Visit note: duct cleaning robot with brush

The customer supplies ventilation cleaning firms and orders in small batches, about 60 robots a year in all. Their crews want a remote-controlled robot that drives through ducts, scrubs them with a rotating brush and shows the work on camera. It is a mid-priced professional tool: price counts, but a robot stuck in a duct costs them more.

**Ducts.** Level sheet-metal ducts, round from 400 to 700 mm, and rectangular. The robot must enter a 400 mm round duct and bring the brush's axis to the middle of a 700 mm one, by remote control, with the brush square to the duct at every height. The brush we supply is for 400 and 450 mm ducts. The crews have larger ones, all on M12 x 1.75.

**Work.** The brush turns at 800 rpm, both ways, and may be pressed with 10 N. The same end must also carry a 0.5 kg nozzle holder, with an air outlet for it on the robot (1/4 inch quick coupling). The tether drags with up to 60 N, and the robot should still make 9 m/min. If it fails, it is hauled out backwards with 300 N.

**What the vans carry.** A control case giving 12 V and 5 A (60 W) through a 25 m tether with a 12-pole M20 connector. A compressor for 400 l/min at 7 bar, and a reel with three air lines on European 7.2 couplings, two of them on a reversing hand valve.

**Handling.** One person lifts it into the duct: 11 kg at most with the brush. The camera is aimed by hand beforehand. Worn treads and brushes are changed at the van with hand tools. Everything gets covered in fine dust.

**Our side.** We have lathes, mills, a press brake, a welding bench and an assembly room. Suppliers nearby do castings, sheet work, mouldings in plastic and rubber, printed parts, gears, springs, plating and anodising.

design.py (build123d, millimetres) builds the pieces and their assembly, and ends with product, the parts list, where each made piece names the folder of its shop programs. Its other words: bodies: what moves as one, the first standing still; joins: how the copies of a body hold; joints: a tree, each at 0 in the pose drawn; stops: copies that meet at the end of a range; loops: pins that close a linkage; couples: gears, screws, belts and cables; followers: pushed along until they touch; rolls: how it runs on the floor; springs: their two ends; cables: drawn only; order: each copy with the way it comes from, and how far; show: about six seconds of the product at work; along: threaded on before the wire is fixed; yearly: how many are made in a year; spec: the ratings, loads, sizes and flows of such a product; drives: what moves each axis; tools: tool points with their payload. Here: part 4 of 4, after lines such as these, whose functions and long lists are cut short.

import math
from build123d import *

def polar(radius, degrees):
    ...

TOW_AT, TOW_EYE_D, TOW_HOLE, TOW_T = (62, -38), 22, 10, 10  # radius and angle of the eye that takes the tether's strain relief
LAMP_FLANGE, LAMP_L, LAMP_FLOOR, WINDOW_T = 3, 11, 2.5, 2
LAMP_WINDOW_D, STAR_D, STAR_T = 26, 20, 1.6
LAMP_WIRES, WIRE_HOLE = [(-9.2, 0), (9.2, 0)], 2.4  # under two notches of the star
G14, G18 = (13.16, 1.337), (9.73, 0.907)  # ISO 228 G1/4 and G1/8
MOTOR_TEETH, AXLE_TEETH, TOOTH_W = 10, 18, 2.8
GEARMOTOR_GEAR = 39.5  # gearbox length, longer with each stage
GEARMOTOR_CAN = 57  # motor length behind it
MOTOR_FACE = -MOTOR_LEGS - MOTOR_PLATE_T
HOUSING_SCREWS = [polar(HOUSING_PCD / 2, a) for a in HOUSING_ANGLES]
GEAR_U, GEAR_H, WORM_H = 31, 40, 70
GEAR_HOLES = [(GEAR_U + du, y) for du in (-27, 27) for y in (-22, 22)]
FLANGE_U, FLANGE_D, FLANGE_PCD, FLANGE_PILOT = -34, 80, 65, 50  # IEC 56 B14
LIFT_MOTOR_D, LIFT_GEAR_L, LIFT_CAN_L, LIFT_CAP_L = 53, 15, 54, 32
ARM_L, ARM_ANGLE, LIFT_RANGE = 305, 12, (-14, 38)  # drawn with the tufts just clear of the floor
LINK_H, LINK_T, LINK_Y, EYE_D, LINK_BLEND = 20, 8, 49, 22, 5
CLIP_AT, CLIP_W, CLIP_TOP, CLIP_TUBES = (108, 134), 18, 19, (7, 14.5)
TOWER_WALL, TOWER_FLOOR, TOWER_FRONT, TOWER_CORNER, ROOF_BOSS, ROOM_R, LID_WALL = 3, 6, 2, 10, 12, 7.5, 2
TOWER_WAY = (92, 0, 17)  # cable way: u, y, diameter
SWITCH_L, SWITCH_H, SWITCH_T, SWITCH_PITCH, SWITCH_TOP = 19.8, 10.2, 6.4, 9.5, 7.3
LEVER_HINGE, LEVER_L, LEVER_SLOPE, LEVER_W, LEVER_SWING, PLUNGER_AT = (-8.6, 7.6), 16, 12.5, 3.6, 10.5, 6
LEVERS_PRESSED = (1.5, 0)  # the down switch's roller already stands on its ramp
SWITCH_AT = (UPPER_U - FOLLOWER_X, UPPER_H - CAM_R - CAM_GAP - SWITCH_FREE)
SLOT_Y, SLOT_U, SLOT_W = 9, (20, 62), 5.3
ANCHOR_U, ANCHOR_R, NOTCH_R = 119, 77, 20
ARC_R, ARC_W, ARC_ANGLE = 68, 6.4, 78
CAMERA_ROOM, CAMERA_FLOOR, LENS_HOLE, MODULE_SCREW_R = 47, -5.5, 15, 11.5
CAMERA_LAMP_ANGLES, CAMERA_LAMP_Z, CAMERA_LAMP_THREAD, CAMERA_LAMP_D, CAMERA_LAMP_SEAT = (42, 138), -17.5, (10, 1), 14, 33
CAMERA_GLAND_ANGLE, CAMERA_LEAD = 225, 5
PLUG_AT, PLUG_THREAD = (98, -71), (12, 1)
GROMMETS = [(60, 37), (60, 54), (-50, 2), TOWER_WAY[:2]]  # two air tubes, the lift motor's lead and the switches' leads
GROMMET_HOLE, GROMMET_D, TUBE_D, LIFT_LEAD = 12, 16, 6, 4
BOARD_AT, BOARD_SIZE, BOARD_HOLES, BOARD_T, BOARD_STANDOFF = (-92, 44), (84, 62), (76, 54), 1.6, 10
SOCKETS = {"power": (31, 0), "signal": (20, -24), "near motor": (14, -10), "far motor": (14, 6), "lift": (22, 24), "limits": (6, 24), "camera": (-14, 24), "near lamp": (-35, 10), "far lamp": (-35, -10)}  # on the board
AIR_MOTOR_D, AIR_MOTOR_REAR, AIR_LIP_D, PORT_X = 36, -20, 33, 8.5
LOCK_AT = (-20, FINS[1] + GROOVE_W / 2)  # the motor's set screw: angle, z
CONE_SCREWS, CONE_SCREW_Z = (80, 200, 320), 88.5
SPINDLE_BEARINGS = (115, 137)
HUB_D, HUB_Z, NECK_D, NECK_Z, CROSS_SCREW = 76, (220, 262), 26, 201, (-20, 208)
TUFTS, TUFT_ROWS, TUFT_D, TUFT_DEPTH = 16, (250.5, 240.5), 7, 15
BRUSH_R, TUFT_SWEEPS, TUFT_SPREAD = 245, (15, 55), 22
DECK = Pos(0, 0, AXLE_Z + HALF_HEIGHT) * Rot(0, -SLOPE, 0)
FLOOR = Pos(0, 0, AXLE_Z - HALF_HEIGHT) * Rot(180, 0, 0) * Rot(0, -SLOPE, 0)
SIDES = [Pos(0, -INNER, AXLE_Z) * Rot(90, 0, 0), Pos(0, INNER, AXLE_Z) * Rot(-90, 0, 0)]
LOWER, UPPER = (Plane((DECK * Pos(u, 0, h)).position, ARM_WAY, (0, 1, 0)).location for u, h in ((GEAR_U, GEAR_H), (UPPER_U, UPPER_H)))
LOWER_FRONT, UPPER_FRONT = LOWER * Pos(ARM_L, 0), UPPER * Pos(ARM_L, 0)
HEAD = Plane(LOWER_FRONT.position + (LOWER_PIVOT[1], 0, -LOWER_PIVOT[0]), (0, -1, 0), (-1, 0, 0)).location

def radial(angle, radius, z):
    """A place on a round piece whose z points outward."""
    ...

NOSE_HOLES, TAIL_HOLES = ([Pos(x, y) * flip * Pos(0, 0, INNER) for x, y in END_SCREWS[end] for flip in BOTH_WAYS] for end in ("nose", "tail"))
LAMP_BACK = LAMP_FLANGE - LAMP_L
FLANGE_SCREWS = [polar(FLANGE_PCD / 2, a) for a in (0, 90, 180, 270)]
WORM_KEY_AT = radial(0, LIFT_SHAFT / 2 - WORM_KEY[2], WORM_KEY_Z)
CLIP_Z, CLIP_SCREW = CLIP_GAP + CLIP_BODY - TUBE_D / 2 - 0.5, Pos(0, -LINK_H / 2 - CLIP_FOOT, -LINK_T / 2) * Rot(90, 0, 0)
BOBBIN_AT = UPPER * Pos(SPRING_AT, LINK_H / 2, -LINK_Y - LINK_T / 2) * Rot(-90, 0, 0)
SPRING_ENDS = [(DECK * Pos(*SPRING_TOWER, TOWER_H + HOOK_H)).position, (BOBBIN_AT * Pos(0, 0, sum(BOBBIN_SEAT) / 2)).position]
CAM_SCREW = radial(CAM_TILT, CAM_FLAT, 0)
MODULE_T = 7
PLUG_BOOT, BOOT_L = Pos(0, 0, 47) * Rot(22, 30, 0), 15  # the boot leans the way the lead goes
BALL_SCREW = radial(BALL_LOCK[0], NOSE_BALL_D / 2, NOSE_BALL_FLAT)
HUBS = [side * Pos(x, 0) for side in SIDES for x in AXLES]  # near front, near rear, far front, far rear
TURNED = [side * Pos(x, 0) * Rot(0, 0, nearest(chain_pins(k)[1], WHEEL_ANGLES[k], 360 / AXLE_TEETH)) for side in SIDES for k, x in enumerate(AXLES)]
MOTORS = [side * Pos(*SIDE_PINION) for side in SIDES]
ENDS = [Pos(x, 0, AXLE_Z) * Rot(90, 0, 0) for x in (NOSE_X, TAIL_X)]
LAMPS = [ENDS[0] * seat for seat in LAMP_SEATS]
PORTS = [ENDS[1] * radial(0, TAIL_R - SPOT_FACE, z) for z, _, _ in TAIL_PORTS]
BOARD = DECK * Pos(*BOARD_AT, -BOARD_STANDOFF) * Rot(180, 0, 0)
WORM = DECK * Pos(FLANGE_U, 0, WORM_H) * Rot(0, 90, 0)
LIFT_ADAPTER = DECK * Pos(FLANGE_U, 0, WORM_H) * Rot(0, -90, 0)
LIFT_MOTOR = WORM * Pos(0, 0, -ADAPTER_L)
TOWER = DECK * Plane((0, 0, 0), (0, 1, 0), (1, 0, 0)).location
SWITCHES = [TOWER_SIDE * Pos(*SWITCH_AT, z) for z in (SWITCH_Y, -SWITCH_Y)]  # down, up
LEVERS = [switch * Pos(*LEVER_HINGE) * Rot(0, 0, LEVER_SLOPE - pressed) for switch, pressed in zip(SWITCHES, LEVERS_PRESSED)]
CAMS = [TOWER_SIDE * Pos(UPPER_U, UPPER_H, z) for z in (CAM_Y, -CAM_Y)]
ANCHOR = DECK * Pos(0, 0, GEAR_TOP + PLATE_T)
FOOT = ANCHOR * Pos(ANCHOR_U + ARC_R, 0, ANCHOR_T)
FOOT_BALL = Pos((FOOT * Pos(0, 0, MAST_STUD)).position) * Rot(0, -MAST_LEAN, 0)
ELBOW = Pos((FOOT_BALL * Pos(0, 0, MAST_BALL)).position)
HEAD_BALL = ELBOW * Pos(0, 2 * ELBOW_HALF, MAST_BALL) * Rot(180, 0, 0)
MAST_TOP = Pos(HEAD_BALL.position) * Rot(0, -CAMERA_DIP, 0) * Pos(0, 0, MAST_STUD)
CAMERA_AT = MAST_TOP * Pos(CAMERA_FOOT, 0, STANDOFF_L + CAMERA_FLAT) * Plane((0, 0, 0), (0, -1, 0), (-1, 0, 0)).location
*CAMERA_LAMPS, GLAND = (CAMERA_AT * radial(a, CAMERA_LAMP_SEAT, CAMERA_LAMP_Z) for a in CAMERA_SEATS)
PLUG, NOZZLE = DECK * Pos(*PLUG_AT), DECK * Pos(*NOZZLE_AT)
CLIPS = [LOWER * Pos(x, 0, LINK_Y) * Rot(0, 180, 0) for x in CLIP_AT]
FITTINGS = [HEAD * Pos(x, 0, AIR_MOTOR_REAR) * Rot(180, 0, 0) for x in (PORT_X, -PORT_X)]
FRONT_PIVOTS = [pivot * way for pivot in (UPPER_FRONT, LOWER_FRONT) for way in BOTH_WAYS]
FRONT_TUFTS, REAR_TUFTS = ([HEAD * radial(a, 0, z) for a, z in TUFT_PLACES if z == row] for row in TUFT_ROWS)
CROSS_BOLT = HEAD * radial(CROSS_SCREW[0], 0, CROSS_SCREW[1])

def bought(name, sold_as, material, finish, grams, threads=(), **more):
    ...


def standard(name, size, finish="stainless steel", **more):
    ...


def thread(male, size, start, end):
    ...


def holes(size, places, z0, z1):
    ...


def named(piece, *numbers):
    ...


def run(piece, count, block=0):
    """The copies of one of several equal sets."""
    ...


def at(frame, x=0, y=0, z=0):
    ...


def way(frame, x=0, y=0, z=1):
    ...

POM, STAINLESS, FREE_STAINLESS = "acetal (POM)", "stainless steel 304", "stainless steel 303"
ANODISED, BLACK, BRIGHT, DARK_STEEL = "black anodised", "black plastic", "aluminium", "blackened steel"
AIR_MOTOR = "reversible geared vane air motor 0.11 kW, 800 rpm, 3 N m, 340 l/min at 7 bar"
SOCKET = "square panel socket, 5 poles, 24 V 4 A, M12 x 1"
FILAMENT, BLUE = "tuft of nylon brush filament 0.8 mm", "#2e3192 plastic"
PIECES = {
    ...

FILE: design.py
    **bought("Camera lamp", "white LED lamp 12 V 0.5 W, clear body, M10 x 1", "PC", "#eef1f2 plastic", 5, [thread(True, CAMERA_LAMP_THREAD, (0, 0, 0), (0, 0, -10))]),
    **bought("Camera gland", "cable gland M10 x 1 with strain relief, for 5 mm cable", "PA6", BLACK, 2, [thread(True, CAMERA_LAMP_THREAD, (0, 0, 0), (0, 0, -6))]),
    **bought("Camera socket", SOCKET, "PA6", BLACK, 18, [thread(True, PLUG_THREAD, (0, 0, 0), (0, 0, -9))]), **bought("Camera socket rim", SOCKET, "steel", "stainless steel", 1),
    **bought("Camera plug", "square cable plug, 5 poles, 24 V 4 A", "PA6", BLACK, 9),
    **bought("Air motor", AIR_MOTOR, "steel", DARK_STEEL, 340, holes(G18, [(-PORT_X, 0), (PORT_X, 0)], AIR_MOTOR_REAR, AIR_MOTOR_REAR + 8)), **bought("Air motor shaft", AIR_MOTOR, "steel", "steel", 90),
    **bought("Tube fitting", "tube fitting G1/8 for 6 mm tube, polyamide, 10 bar", "PA6", "#cfd3d8 plastic", 4, [thread(True, G18, (0, 0, 0), (0, 0, -6))]),
    **bought("Front tuft", FILAMENT, "nylon bristle", BLUE, 7.6, flexible=True), **bought("Rear tuft", FILAMENT, "nylon bristle", BLUE, 7.6, flexible=True),
    **bought("Lacing wire", "soft stainless lacing wire 1 mm", STAINLESS, "stainless steel", 1.2),
    # Screws in metal are set with medium threadlocker; those in acetal have a nylon locking patch.
    **standard("End screw", "ISO7380 M4x30", DARK_STEEL), **standard("Deck screw", "ISO10642 M5x10", DARK_STEEL), **standard("Floor screw", "ISO7380 M5x10", DARK_STEEL),
    **standard("Board screw", "ISO4762 M3x6"), **standard("Ledge screw", "ISO7380 M3x8", DARK_STEEL), **standard("Wheel screw", "ISO7380 M5x8", DARK_STEEL),
    **standard("Wheel motor screw", "ISO7380 M3x14"), **standard("Motor plate screw", "ISO4762 M4x30"), **standard("Guard screw", "ISO4762 M3x10"),
    **standard("Gearbox screw", "ISO7380 M6x16"), **standard("Gearbox nut", "ISO7040 M6"), **standard("Adapter screw", "ISO4762 M5x16"), **standard("Adapter nut", "ISO7040 M5"), **standard("Lift motor screw", "ISO4762 M4x10"),
    **standard("Shaft screw", "ISO4762 M6x12"), **standard("Upper post screw", "ISO10642 M6x40", DARK_STEEL), **standard("Lower post screw", "ISO10642 M6x60", DARK_STEEL),
    **standard("Cap screw", "ISO10642 M6x16", DARK_STEEL), **standard("Clip screw", "ISO7380 M3x10"), **standard("Bobbin screw", "ISO7380 M4x16", DARK_STEEL),
    **standard("Tower screw", "ISO4762 M4x10"), **standard("Lid screw", "ISO7380 M4x16", DARK_STEEL), **standard("Switch plate screw", "ISO7380 M3x8", DARK_STEEL),
    **standard("Switch screw", "ISO4762 M2x10"), **standard("Cam screw", "ISO7380 M3x10"), **standard("Dome nut", "DIN1587 M4"),
    **standard("Module screw", "ISO4762 M2x12"), **standard("Back screw", "ISO10642 M3x10", DARK_STEEL), **standard("Motor set screw", "ISO4026 M6x12"),
    **standard("Cone screw", "ISO10642 M3x12"), **standard("Cross screw", "ISO4762 M4x35"), **standard("Cross nut", "ISO10511 M4"), **standard("Ball set screw", "ISO4026 M4x12", DARK_STEEL),
}

# ======== Bodies and joints
WHEELS = ["near front wheel", "near rear wheel", "far front wheel", "far rear wheel"]
DRIVE_SHAFTS = ["near motor shaft", "far motor shaft"]
LIMITS, LIMIT_CAMS = ["down switch", "up switch"], ["Down limit cam-1", "Up limit cam-1"]
TUFT_COPIES = [run("Front tuft", TUFTS), run("Rear tuft", TUFTS)]


def copies(number, *pieces):
    return [f"{piece}-{number}" for piece in pieces]


BODIES = {
    "chassis": ["Deck-1"],
    **{wheel: copies(k + 1, "Axle", "Axle key", "Axle sprocket", "Axle circlip", "Wheel disc", "Tyre") + run("Axle spacer", 2, k) + run("Bearing inner ring", 2, k) + run("Wheel screw", 2, k) for k, wheel in enumerate(WHEELS)},
    **{shaft: copies(k + 1, "Wheel motor shaft", "Motor sprocket") + run("Sprocket bearing inner ring", 2, k) for k, shaft in enumerate(DRIVE_SHAFTS)},
    "worm": ["Worm-1", "Lift motor shaft-1", "Worm key-1"],
    "lower arm": copies(1, "Pivot shaft", "Worm wheel", "Shaft key") + named("Link bush", 3, 4) + [c for piece in ("Lift hub", "Lower link", "Shaft washer", "Shaft screw", "Tube clip", "Clip screw") for c in run(piece, 2)],
    "upper arm": ["Pivot shaft-2"] + copies(1, "Spring bobbin", "Bobbin washer", "Bobbin screw") + LIMIT_CAMS + named("Pivot cap", 5, 6)
                 + [c for piece in ("Upper link", "Tower spacer", "Link bush", "Cap screw", "Cam screw") for c in run(piece, 2)],
    "head": copies(1, "Motor housing", "Air motor", "Motor set screw", "Nose cone") + copies(5, "Bore circlip", "Shaft seal") + named("Bearing outer ring", 9, 10) + run("Pivot cap", 4) + run("Cone screw", 3)
            + [c for piece in ("Upper post", "Lower post", "Upper post screw", "Lower post screw", "Tube fitting", "Brass insert") for c in run(piece, 2)],
    "brush": copies(1, "Air motor shaft", "Spindle", "Spindle spacer", "Brush adapter", "Spindle pin", "Brush hub", "Cross screw", "Cross nut", "Clamp disc", "Nose ball", "Ball set screw")
             + named("Bearing inner ring", 9, 10) + run("Lacing wire", 2) + TUFT_COPIES[0] + TUFT_COPIES[1],
    **{limit: copies(k + 1, "Limit switch lever") for k, limit in enumerate(LIMITS)},
    "anchor": ["Anchor plate-1"],
    "mast foot": ["Mast stud-1", "Mast nut-1"],
    "lower mast": copies(1, "Mast socket", "Lower mast arm", "Mast elbow ring", "Mast wing knob"),
    "upper mast": ["Mast socket-2", "Upper mast arm-1"],
    "camera": ["Mast stud-2", "Brass insert-3", *copies(1, "Camera standoff", "Camera housing", "Camera window", "Window circlip", "Camera module", "Camera gland", "Camera back"), *run("Module screw", 2), *run("Camera lamp", 2), *run("Back screw", 3)],
}

JOINS = [
    *[[f"Lamp cup-{k}", "Nose-1", "press"] for k in (1, 2)],
    *[[c, f"Lamp cup-{k + 1}", "press"] for k in (0, 1) for c in run("Wire bush", 2, k)],
    *[[f"{piece}-{k}", f"Lamp cup-{k}", "glue"] for piece in ("Lamp LED", "Lamp window") for k in (1, 2)],
    *[[f"Tyre-{k}", f"Wheel disc-{k}", "overmould"] for k in range(1, 5)],
    *[[c, f"Motor sprocket-{k + 1}", "press"] for k in (0, 1) for c in run("Sprocket bearing inner ring", 2, k)],
    *[[c, "Deck-1", "press"] for c in run("Board standoff", 4)],  # clinched
    *[[c, "Top plate-1", "press"] for c in copies(1, "Pin standoff", "Knob nut")],  # clinched
    *[[c, "Tail-1", "press"] for c in run("Tail insert", 4)],  # melted in
    *[[c, end, "press"] for k, end in enumerate(("Nose-1", "Tail-1")) for c in run("Ledge insert", 2, k)],  # melted in
    *[[c, "Deck-1", "snap"] for c in run("Tube grommet", 2) + run("Lead grommet", 2)],
    *[[f"Shaft seal-{k + 1}", seat, "press"] for k, seat in enumerate(run("Bearing housing", 4) + ["Nose cone-1"])],
    *[[c, "Tower-1", "press"] for c in run("Tower bush", 2)],
    *[[c, link, "press"] for c, link in zip(run("Link bush", 4), run("Upper link", 2) + run("Lower link", 2))],
    *[[c, f"Pivot shaft-{k + 1}", "press"] for k, link in enumerate(("Lower link", "Upper link")) for c in run(link, 2)],
    *[[f"Lacing wire-{k + 1}", c, "linked"] for k, row in enumerate(TUFT_COPIES) for c in row],
    ["Camera window-1", "Camera housing-1", "press"], ["Spring post-1", "Tower-1", "press"], ["Spindle pin-1", "Brush adapter-1", "press"], ["Spindle pin-1", "Spindle-1", "press"],
    ["Camera plug-1", "Camera socket-1", "press"],  # a latching plug that comes off with the mast
]


def hinge(name, base, moves, frame, axis=(0, 1, 0), **more):
    return {"name": name, "type": "hinge", "on": base, "moves": moves, "at": at(frame), "axis": list(axis), **more}


SLIDE_TRAVEL = SLOT_U[1] - SLOT_U[0]
JOINTS = [
    *[hinge(wheel, "chassis", wheel, hub, (0, -1, 0)) for wheel, hub in zip(WHEELS, HUBS)],
    *[hinge(shaft, "chassis", shaft, motor, (0, -1, 0)) for shaft, motor in zip(DRIVE_SHAFTS, MOTORS)],
    hinge("lift", "chassis", "lower arm", LOWER, range=list(LIFT_RANGE)),
    hinge("worm", "chassis", "worm", WORM, way(WORM)),
    hinge("upper arm", "chassis", "upper arm", UPPER),
    hinge("head", "lower arm", "head", LOWER_FRONT),
    hinge("brush", "head", "brush", HEAD * Pos(0, 0, SPINDLE_BEARINGS[0]), way(HEAD)),
    *[hinge(limit, "chassis", limit, lever, range=[-pressed, LEVER_SWING - pressed]) for limit, lever, pressed in zip(LIMITS, LEVERS, LEVERS_PRESSED)],
    {"name": "anchor slide", "type": "slide", "on": "chassis", "moves": "anchor", "at": at(ANCHOR, SLOT_U[1]), "axis": way(DECK, 1, 0, 0), "range": [0, SLIDE_TRAVEL], "holds_by": ["Star knob-1", "Anchor plate-1"]},
    hinge("mast swing", "anchor", "mast foot", ANCHOR * Pos(ANCHOR_U, 0), way(DECK), range=[-ARC_ANGLE, ARC_ANGLE], holds_by=["Mast nut-1", "Anchor plate-1"]),  # no pin: the stud slides in the arc slot
    # The wing knob locks both balls and the elbow through push rods inside the bought arm
    {"name": "mast foot", "type": "ball", "on": "mast foot", "moves": "lower mast", "at": at(FOOT_BALL), "axis": way(FOOT), "range": {"tilt": [-62, 62], "lean": [-28, 28], "turn": [-180, 180]}, "holds_by": ["Mast stud-1", "Mast socket-1"]},
    hinge("mast elbow", "lower mast", "upper mast", ELBOW, range=[-95, 120], holds_by=["Lower mast arm-1", "Upper mast arm-1"]),
    {"name": "camera aim", "type": "ball", "on": "upper mast", "moves": "camera", "at": at(HEAD_BALL), "axis": way(MAST_TOP), "range": {"tilt": [-82, 45], "lean": [-38, 38], "turn": [-180, 180]}, "holds_by": ["Mast stud-2", "Mast socket-2"]},
]

WORM_RATIO, CHAIN_RATIO = 80, AXLE_TEETH / MOTOR_TEETH
COUPLES = [
    *[c for k, shaft in enumerate(DRIVE_SHAFTS) for c in (
        {"follows": shaft, "drive": WHEELS[2 * k + 1], "between": [f"Motor sprocket-{k + 1}", f"Axle sprocket-{2 * k + 2}"], "belt": f"Rear chain-{k + 1}"},
        {"follows": WHEELS[2 * k], "drive": shaft, "between": [f"Axle sprocket-{2 * k + 1}", f"Motor sprocket-{k + 1}"], "belt": f"Front chain-{k + 1}"})],
    {"follows": "worm", "drive": "lift", "ratio": WORM_RATIO, "between": ["Worm-1", "Worm wheel-1"], "unit": True},
]

DRIVES = [
    # Wheel motor: 1.91 N m an ampere without losses, 72 % of it through the gearhead, 0.3 A idle: 1.79 N m at 1.6 A and 1.93 at the limit of 1.7 A.
    # Times 1.8, less 5 % in the chains: 80 N of pull at 11 m/min (42 rpm at the tether's end); 15.7 m/min unloaded.
    *[{"joint": WHEELS[2 * k + 1], "by": copies(k + 1, "Wheel motor", "Wheel motor shaft"), "rated": 3, "peak": 3.25, "speed": 42 * 6 / CHAIN_RATIO} for k in (0, 1)],
    # Lift motor: 0.2 A idle, 0.48 N m at the limit of 1 A. The worm passes on a third, so a stalled arm stays within the gearbox's 13 N m.
    {"joint": "lift", "by": ["Lift motor-1", "Lift motor shaft-1"], "rated": 12.8, "peak": 12.8, "speed": 100 * 6 / WORM_RATIO},
    {"joint": "brush", "by": ["Air motor-1", "Air motor shaft-1"], "rated": 1.3, "peak": 3, "speed": 800 * 6},  # 0.11 kW
]


# ======== Cables and tubes; places under the deck are (u, y, h)
def point(frame, place, direction, body="chassis"):
    return [body, at(frame, *place), way(frame, *direction)]


def under(u, y, h, direction):
    return point(DECK, (u, y, h), direction)


def cable(d, finish, *points):
    return {"d": d, "finish": finish, "through": list(points)}


def from_board(socket, aside=0):
    x, y = SOCKETS[socket]
    return point(BOARD, (x + aside, y, BOARD_T + 7), RISE)


RISE, FALL, FORE, AFT = (0, 0, 1), (0, 0, -1), (-1, 0, 0), (1, 0, 0)
WORLD = Location()
RUBBER, TUBE, CORES = "black rubber", "black plastic", ((-1, "red plastic"), (1, "black plastic"))
MOTOR_TAGS = MOTOR_FACE - GEARMOTOR_GEAR - GEARMOTOR_CAN - 6
SWITCH_TAGS = SWITCH_TOP - SWITCH_H - 6.4
LED_PADS = LAMP_BACK + LAMP_FLOOR + STAR_T
TUBE_Y = (FLANGE_D / 2 + LINK_Y) / 2  # the air tubes pass between the lift motor's flange and the links
# From the lower links' front pivot
AIR_LOOPS = [[((116, 24, 16), (0, 1, -0.3)), ((98, 43, 12), FORE), ((78, 38, -7), FALL), ((98, 41, -26), AFT)],
             [((119, 14, 27), (0, 1, 0.1)), ((98, 38, 27), FORE), ((76, 43, 6), FALL), ((98, 43.5, -15), AFT)]]

# Supply: 12 V, 5 A from the battery and breaker in the control case, by the 25 m tether to the 12-pole socket in the tail.
#   The case holds three reversing PWM drivers, the lamp dimmer and a stop button that cuts the drivers and dumps the air
#   With every driver at its limit the robot takes 1.7 + 1.7 + 1 + 0.4 + 0.12 = 4.92 A.
# Wheel motors, 12 V, 1.6 A each at the rated pull, limited to 1.7 A: drivers 1 and 2, tether poles 3 to 6 on 1.5 mm2 cores, board J1, J3 and J4.
# Lift motor, 12 V, 0.65 A with the payload, limited to 1 A: driver 3, poles 7 and 8, board J1 and J5. The limit switches' closed contacts on J6
#   lie in series with it: the up switch on pins 1 and 2, the down switch on 3 and 4. Pole 7 positive raises the arm.
#   A diode across each switch lets the arm drive off that end. The worm holds the arm without power.
# Lamps, 12 V dimmed, 0.4 A: pole 9, board J2; the front LEDs in series on J7 and J8, the camera's lamps by J9.
# Camera, 5 V, 0.12 A: poles 1 and 2, fuse and regulator on the board, J9, deck socket, camera lead; video on poles 10 and 11.
# Brush motor: air at 7 bar, 340 l/min, from the reversing valve on the hose reel by two plugs in the tail and two 6 mm tubes.
#   A spring-returned valve before the reel passes air only while a self-holding relay on the case's 12 V keeps its coil on, and vents otherwise.
CABLES = [
    cable(7, RUBBER, from_board("power"), under(-25, 58, -66, AFT), under(50, 58, -78, AFT), point(PORTS[0], (0, -2, -16), RISE)),
    cable(4, RUBBER, from_board("signal"), under(-35, 67, -66, AFT), under(50, 66, -80, AFT), point(PORTS[0], (0, 5, -16), RISE)),
    *[cable(2, colour, from_board("near motor", 2 * k), under(-40, 46 + k, -50, AFT), under(12 + 12 * k, 51 + k, -66, AFT), point(MOTORS[0], (12 * k, 0, MOTOR_TAGS), RISE)) for k, colour in CORES],
    *[cable(2, colour, from_board("far motor", 2 * k), under(-60 + 2 * k, 10, -44, (0.6, -1, 0)), under(12 + 12 * k, -51 - k, -30, AFT), point(MOTORS[1], (12 * k, 0, MOTOR_TAGS), RISE)) for k, colour in CORES],
    cable(LIFT_LEAD, RUBBER, from_board("lift"), under(-60, 13, -36, (1, -0.7, 0)), under(*GROMMETS[2], -18, RISE), under(*GROMMETS[2], 5, RISE), under(-75, 2, 25, FORE), under(-100, 0, WORM_H - LIFT_MOTOR_D / 2, RISE)),
    *[cable(1.5, colour, from_board("limits", 2.5 * j + 1.25 * k), under(-60, -20 + 2 * j + k, -36, (1, -1, 0)), under(20, -56 + 2 * j + k, -20, AFT), under(75, -20 + 2 * j + k, -30, (1, 1, 0)),
            *[under(TOWER_WAY[0] + 0.8 * k, TOWER_WAY[1] - 0.8 * j, h, RISE) for h in (-8, TOWER_FLOOR - 3)], under(SWITCH_AT[0] + 3 + 5 * k, -16 * j, 13, (0, -j, 0)), point(switch, (8 * k, SWITCH_TAGS, 0), (0, 1, 0)))
      for j, switch in zip((1, -1), SWITCHES) for k, colour in CORES],
    cable(CAMERA_LEAD, RUBBER, from_board("camera"), under(-85, -20, -46, (1, -1.5, 0)), under(0, -62, -34, AFT), under(70, -64, -32, AFT), point(PLUG, (0, 0, -9), RISE)),
    *[cable(1.6, colour, from_board(socket, 1.25 * k), point(lamp, (*hole, LAMP_BACK - 8), RISE), point(lamp, (*hole, LED_PADS), RISE))
      for socket, lamp in zip(("near lamp", "far lamp"), LAMPS) for (k, colour), hole in zip(CORES, LAMP_WIRES)],
    cable(CAMERA_LEAD, RUBBER, point(PLUG * PLUG_BOOT, (0, 0, BOOT_L), RISE), point(WORLD, (128, -88, 224), (1, -0.25, 1)), point(WORLD, (189, -94, 283), (0.3, 0.6, 1)),
          point(WORLD, (175, 30, 344), (-0.2, 1, 0.9), "camera"), point(WORLD, (152, 57, 403), (-0.4, 0, 1), "camera"), point(GLAND, (0, 0, 9), FALL, "camera"), point(GLAND, (0, 0, -8), FALL, "camera"),
          point(CAMERA_AT, (-4, -4, CAMERA_FLOOR - MODULE_T - 1.2), (1, 1, 1.2), "camera")),
    *[cable(1.2, colour, point(lamp, (0, 1.5 * k, -10), FALL, "camera"), point(CAMERA_AT, (*polar(12, a + 8 * k), CAMERA_FLOOR - MODULE_T), RISE, "camera")) for lamp, a in zip(CAMERA_LAMPS, CAMERA_LAMP_ANGLES) for k, colour in CORES],
    *[cable(TUBE_D, TUBE, point(PORTS[k + 1], (0, 0, -7), FALL), point(PORTS[k + 1], (0, 0, -20), FALL), under(*GROMMETS[k], -8, RISE), under(*GROMMETS[k], 6, RISE), under(GEAR_U + 27 + 4 * k, 37 + 6.5 * k, GEAR_H, RISE),
            *[point(LOWER, (x, y, TUBE_Y), AFT, "lower arm") for x, y in ((40, 20 + 7 * k), (80, CLIP_TUBES[k] + 2))],
            *[point(clip, (x, CLIP_TUBES[k], CLIP_Z), FORE, "lower arm") for clip, x in zip(CLIPS, (CLIP_W / 2, -CLIP_W / 2))],
            *[point(Pos(LOWER_FRONT.position), place, [-v for v in direction], "head") for place, direction in AIR_LOOPS[k][::-1]],
            point(FITTINGS[1 - k], (0, 0, 21), FALL, "head"), point(FITTINGS[1 - k], (0, 0, 6), FALL, "head")) for k in (0, 1)],
    cable(TUBE_D, TUBE, point(PORTS[3], (0, 0, -7), FALL), point(PORTS[3], (0, 0, -20), FALL), under(105, 56, -48, FORE), point(NOZZLE, (0, 0, -18), RISE), point(NOZZLE, (0, 0, -6), RISE)),
]


# ======== Order of assembly
def put(what, frame=None, direction=RISE, travel=40, **more):
    step = {"put": [what] if isinstance(what, str) else what, **more}
    return step | ({"from": way(frame, *direction), "travel": travel} if frame else {})


def slid_in(what, frame, *moves):
    """By several straight moves, listed from its place outward."""
    return {"put": [what], "path": [[round(b - a, 3) for a, b in zip(at(frame), at(frame, *move))] for move in moves]}


def group(name, *steps):
    return {"group": name, "steps": list(steps)}


def bearing(k, kind="Bearing"):
    return copies(k, f"{kind} outer ring", f"{kind} inner ring")


def hub_steps(k):
    hub, n = HUBS[k], k + 1
    return [group(f"hub {n}", put(f"Bearing housing-{n}"), put(bearing(2 * n - 1), hub), put(f"Axle spacer-{2 * n}", hub), put(bearing(2 * n), hub),
                  put(f"Bore circlip-{n}", hub), put(f"Shaft seal-{n}", hub), put(f"Axle-{n}", hub, travel=60), put(f"Axle spacer-{2 * n - 1}", hub, FALL),
                  put(f"Axle key-{n}", TURNED[k], AFT, 20)),
            put(f"@hub {n}", hub), *[slid_in(c, hub, (0, 0, 11), (x, y, 0)) for c, (x, y) in zip(run("Housing screw", 3, k), HOUSING_SCREWS)],
            put(f"Axle sprocket-{n}", hub, FALL), put(f"Axle circlip-{n}", hub, FALL)]


def side_group(k):
    motor, n = MOTORS[k], k + 1
    return group(f"side {n}", put(f"Side plate-{n}"), *hub_steps(2 * k), *hub_steps(2 * k + 1),
                 group(f"drive {n}", put(f"Motor plate-{n}"), put(copies(n, "Wheel gearbox", "Wheel motor", "Wheel motor shaft"), motor, FALL), put(run("Wheel motor screw", 4, k), motor),
                       group(f"sprocket {n}", put(f"Motor sprocket-{n}"), put(bearing(2 * n - 1, "Sprocket bearing"), motor, FALL), put(bearing(2 * n, "Sprocket bearing"), motor)),
                       put(f"@sprocket {n}", motor)),
                 put(f"@drive {n}", motor, FALL), put(run("Motor plate screw", 2, k), motor, FALL), put(f"Front chain-{n}", in_place="wound"), put(f"Rear chain-{n}", in_place="wound"),
                 put(f"Chain guard-{n}", motor, FALL), put(run("Guard screw", 2, k), motor, FALL))


def switch_steps(k):
    n, inward = k + 1, SIDES[1 - k]
    return [group(LIMITS[k], put(f"Switch plate-{n}"), put(copies(n, "Limit switch", "Limit switch lever"), inward), put(run("Switch screw", 2, k), inward)),
            put(f"@{LIMITS[k]}", TOWER), put(run("Switch plate screw", 2, k), SIDES[k])]


def link_group(kind, k):
    """A link with its bush; k is 0 near, 1 far."""
    pivot = k + 2 * (kind == "Lower")
    steps = [put(f"{kind} link-{k + 1}"), put(f"Link bush-{pivot + 1}", FRONT_PIVOTS[pivot], FALL, 20)]
    if pivot == 3:
        steps += [put(run("Tube clip", 2), CLIPS[0]), put(run("Clip screw", 2), CLIPS[0] * CLIP_SCREW)]
    return group(f"{kind.lower()} link {k + 1}", *steps)


def arm_side(k):
    side, n = SIDES[k], k + 1
    return [put([f"Lift hub-{n}", f"Tower spacer-{n}"], side), link_group("Lower", k), put(f"@lower link {n}", side), link_group("Upper", k), put(f"@upper link {n}", side),
            put([f"Shaft washer-{n}", f"Pivot cap-{n + 4}"], side), put([f"Shaft screw-{n}", f"Cap screw-{n}"], side)]


ORDER = [
    side_group(0), put("@side 1"),
    group("nose", put("Nose-1"), put(run("Ledge insert", 2), FLOOR), *[step for k, lamp in enumerate(LAMPS) for step in (
        group(f"lamp {k + 1}", put(f"Lamp cup-{k + 1}"), put(run("Wire bush", 2, k), lamp, FALL), put(f"Lamp LED-{k + 1}", lamp), put(f"Lamp window-{k + 1}", lamp)), put(f"@lamp {k + 1}", lamp))]),
    put("@nose", SIDES[1]),
    group("tail", put("Tail-1"), put(run("Ledge insert", 2, 1), FLOOR), *[put(f"Tail insert-{k + 1}", ENDS[1] * place) for k, place in enumerate(TAIL_HOLES)],
          put(["Tether socket-1", *run("Air plug", 3)], PORTS[0]), put(["Tether nut-1", *run("Air plug nut", 3)], PORTS[0], FALL)),
    put("@tail", SIDES[1]), put(run("End screw", 4), SIDES[0]),
    side_group(1), put("@side 2", SIDES[1], travel=140), put(run("End screw", 4, 1), SIDES[1]),
    group("deck", put("Deck-1"), put(run("Board standoff", 4), DECK), put(run("Tube grommet", 2) + run("Lead grommet", 2), DECK),
          group("lift drive", put(["Worm gearbox-1", "Worm-1", "Worm wheel-1"]),
                group("lift motor", put(copies(1, "Lift motor", "Lift motor end cap", "Lift motor shaft")), put("Worm key-1", LIFT_MOTOR * WORM_KEY_AT, travel=20), put("Motor adapter-1", WORM), put(run("Lift motor screw", 4), WORM)),
                put("@lift motor", WORM, FALL), put(run("Adapter screw", 4), WORM, FALL),
                *[slid_in(f"Adapter nut-{k + 1}", LIFT_ADAPTER, (0, 0, -8), (x, y, 0)) for k, (x, y) in enumerate(FLANGE_SCREWS)],
                group("lift shaft", put("Pivot shaft-1"), put("Shaft key-1", LOWER, (0, 1, 0), 20)), put("@lift shaft", SIDES[0], travel=100),
                group("top plate", put("Top plate-1"), put("Pin standoff-1", DECK), put("Knob nut-1", DECK, FALL)), put("@top plate", DECK),
                *[slid_in(f"Top plate bolt-{k + 1}", DECK, (0, 0, -13), (0, y, 0)) for k, (_, y) in enumerate(GEAR_HOLES)],
                put(run("Dome nut", 4), DECK)),
          put("@lift drive", DECK), *[put(f"Gearbox nut-{k + 1}", DECK, (0, y, 0)) for k, (_, y) in enumerate(GEAR_HOLES)], put(run("Gearbox screw", 4), DECK, FALL),
          group("tower", put("Tower-1"), put("Tower bush-1", SIDES[0]), put("Tower bush-2", SIDES[1]),
                put("Spring post-1", DECK), put("Pivot shaft-2", SIDES[0], travel=110), put(LIMIT_CAMS, TOWER), put(run("Cam screw", 2), CAMS[0] * CAM_SCREW),
                *switch_steps(0), *switch_steps(1),
                put("Tower lid-1", TOWER), put(run("Lid screw", 4), TOWER)),
          put("@tower", DECK, travel=110), put(run("Tower screw", 4), DECK, FALL),
          put("Nozzle coupling-1", DECK), put(["Camera socket-1", "Camera socket rim-1"], DECK), put(run("Deck nut", 2), DECK, FALL),
          put("Distribution board-1", DECK, FALL), put(run("Board screw", 4), DECK, FALL)),
    put(run("Deck seal", 2), DECK), put("@deck", DECK), put(run("Deck screw", 6), DECK),
    put("Floor gasket-1", FLOOR), put(run("Floor spacer", 6) + run("Ledge spacer", 4), FLOOR), put("Floor-1", FLOOR), put(run("Floor screw", 6) + run("Ledge screw", 4), FLOOR),
    *arm_side(1),
    group("head", put("Motor housing-1"), *[put(f"Brass insert-{k + 1}", side) for k, side in enumerate(SIDES)], put(["Air motor-1", "Air motor shaft-1"], HEAD, travel=130), put("Motor set screw-1", HEAD * radial(LOCK_AT[0], 0, 0)), put(run("Tube fitting", 2), HEAD, FALL),
          group("spindle", put("Nose cone-1"), put(bearing(9), HEAD, travel=50), put("Spindle spacer-1", HEAD), put(bearing(10), HEAD), put("Bore circlip-5", HEAD), put("Shaft seal-5", HEAD),
                put("Spindle-1", HEAD, FALL, 100), put("Brush adapter-1", HEAD), put("Spindle pin-1", HEAD * radial(90, 0, 0))),
          put("@spindle", HEAD), *[put(f"Cone screw-{k + 1}", HEAD * radial(a, 0, 0)) for k, a in enumerate(CONE_SCREWS)],
          *[put(copies(k + 1, "Upper post", "Lower post"), side, travel=50) for k, side in enumerate(SIDES)]),
    put("@head", SIDES[0], travel=100),
    *arm_side(0),
    *[step for k, side in enumerate(SIDES) for step in (put(named("Pivot cap", k + 1, k + 3), side), put(copies(k + 1, "Upper post screw", "Lower post screw"), side, travel=60))],
    put("Spring bobbin-1", BOBBIN_AT),
    put("Assist spring-1", DECK),  # hooked into the post and over the bobbin with the arm raised, where it pulls least
    put("Bobbin washer-1", BOBBIN_AT), put("Bobbin screw-1", BOBBIN_AT),
    *[step for k, hub in enumerate(HUBS) for step in (
        group(f"wheel {k + 1}", put(f"Wheel disc-{k + 1}"), put(f"Tyre-{k + 1}", hub)), put(f"@wheel {k + 1}", hub), put(run("Wheel screw", 2, k), hub))],
    put("Anchor plate-1", DECK), put("Guide pin-1", DECK), put("Star knob-1", DECK),
    put(run("Mast stud", 2) + run("Mast socket", 2) + copies(1, "Lower mast arm", "Upper mast arm", "Mast elbow ring", "Mast wing knob"), DECK), put("Mast nut-1", DECK, FALL),
    group("camera", put("Camera housing-1"), put("Brass insert-3", MAST_TOP, FALL), put("Camera window-1", CAMERA_AT), put("Window circlip-1", CAMERA_AT),
          put("Camera module-1", CAMERA_AT, FALL), put(run("Module screw", 2), CAMERA_AT, FALL),
          *[put(c, place) for c, place in zip(run("Camera lamp", 2) + ["Camera gland-1"], CAMERA_LAMPS + [GLAND])],
          put("Camera back-1", CAMERA_AT, FALL), put(run("Back screw", 3), CAMERA_AT, FALL), put("Camera standoff-1", MAST_TOP, FALL)),
    put("@camera", MAST_TOP), put("Camera plug-1", DECK),
    group("brush", put("Brush hub-1"), *[put(c, place, travel=20) for c, place in zip(TUFT_COPIES[0] + TUFT_COPIES[1], FRONT_TUFTS + REAR_TUFTS)],
          put("Lacing wire-2", in_place="threaded"), put("Lacing wire-1", in_place="threaded")),
    put("@brush", HEAD, travel=90), put("Cross screw-1", CROSS_BOLT), put("Cross nut-1", CROSS_BOLT, FALL, 15),
    put("Clamp disc-1", HEAD, travel=70), put("Nose ball-1", HEAD), put("Ball set screw-1", HEAD * BALL_SCREW, travel=20),
]

product = {
    "name": "Duct cleaning robot",
    "yearly": 60,
    "pieces": PIECES,
    "bodies": BODIES,
    "joins": JOINS,
    "joints": JOINTS,
    "loops": [{"between": ["upper arm", "head"], "at": at(UPPER_FRONT), "axis": [0, 1, 0]}],
    "couples": COUPLES,
    "followers": [{"joint": limit, "between": [f"Limit switch lever-{k + 1}", LIMIT_CAMS[k]], "toward": -1} for k, limit in enumerate(LIMITS)],
    "stops": [*[{"joint": "anchor slide", "at": end, "between": ["Anchor plate-1", "Guide pin-1"]} for end in (0, SLIDE_TRAVEL)],
              *[{"joint": "mast swing", "at": end, "between": ["Mast stud-1", "Anchor plate-1"]} for end in (-ARC_ANGLE, ARC_ANGLE)]],
    "springs": [{"copy": "Assist spring-1", "from": ["chassis", at(Pos(SPRING_ENDS[0]))], "to": ["upper arm", at(Pos(SPRING_ENDS[1]))]}],
    "rolls": {"along": [-1, 0, 0], "wheels": [[wheel, f"Tyre-{k + 1}"] for k, wheel in enumerate(WHEELS)]},
    "drives": DRIVES,
    "tools": [{"on": "Brush adapter-1", "at": at(HEAD, 0, 0, HUB_Z[0]), "payload_kg": 0.5}],
    "cables": CABLES,
    "order": ORDER,
    "show": [{"light": True, "seconds": 0.5}, {"move": {"lift": 10}, "seconds": 0.8}, {"move": {"roll": 250, "brush": 1440}, "seconds": 1.8, "steady": True},
             {"move": {"lift": 36, "brush": 2880}, "seconds": 1.4, "steady": True}, {"move": {"roll": 0, "lift": 8, "brush": 4320}, "seconds": 1.8, "steady": True}, {"move": {"lift": 0}, "seconds": 0.6}],
    "spec": {"size": [None, 2 * BRUSH_R, None], "grams": 8000 + 601,
             "volts": 12, "watts": 60, "mates": [["Brush adapter-1", "M12"]],
             "loads": [{"on": "Brush hub-1", "newtons": 10, "way": [0, 0, -1]}, {"on": "Tether socket-1", "newtons": 60, "way": [1, 0, 0]},
                       {"on": "Tail-1", "newtons": 300, "way": [1, 0, 0], "at": at(ENDS[1] * Pos(*polar(*TOW_AT)), TOW_HOLE / 2)}]},  # hauled out by its eye
}
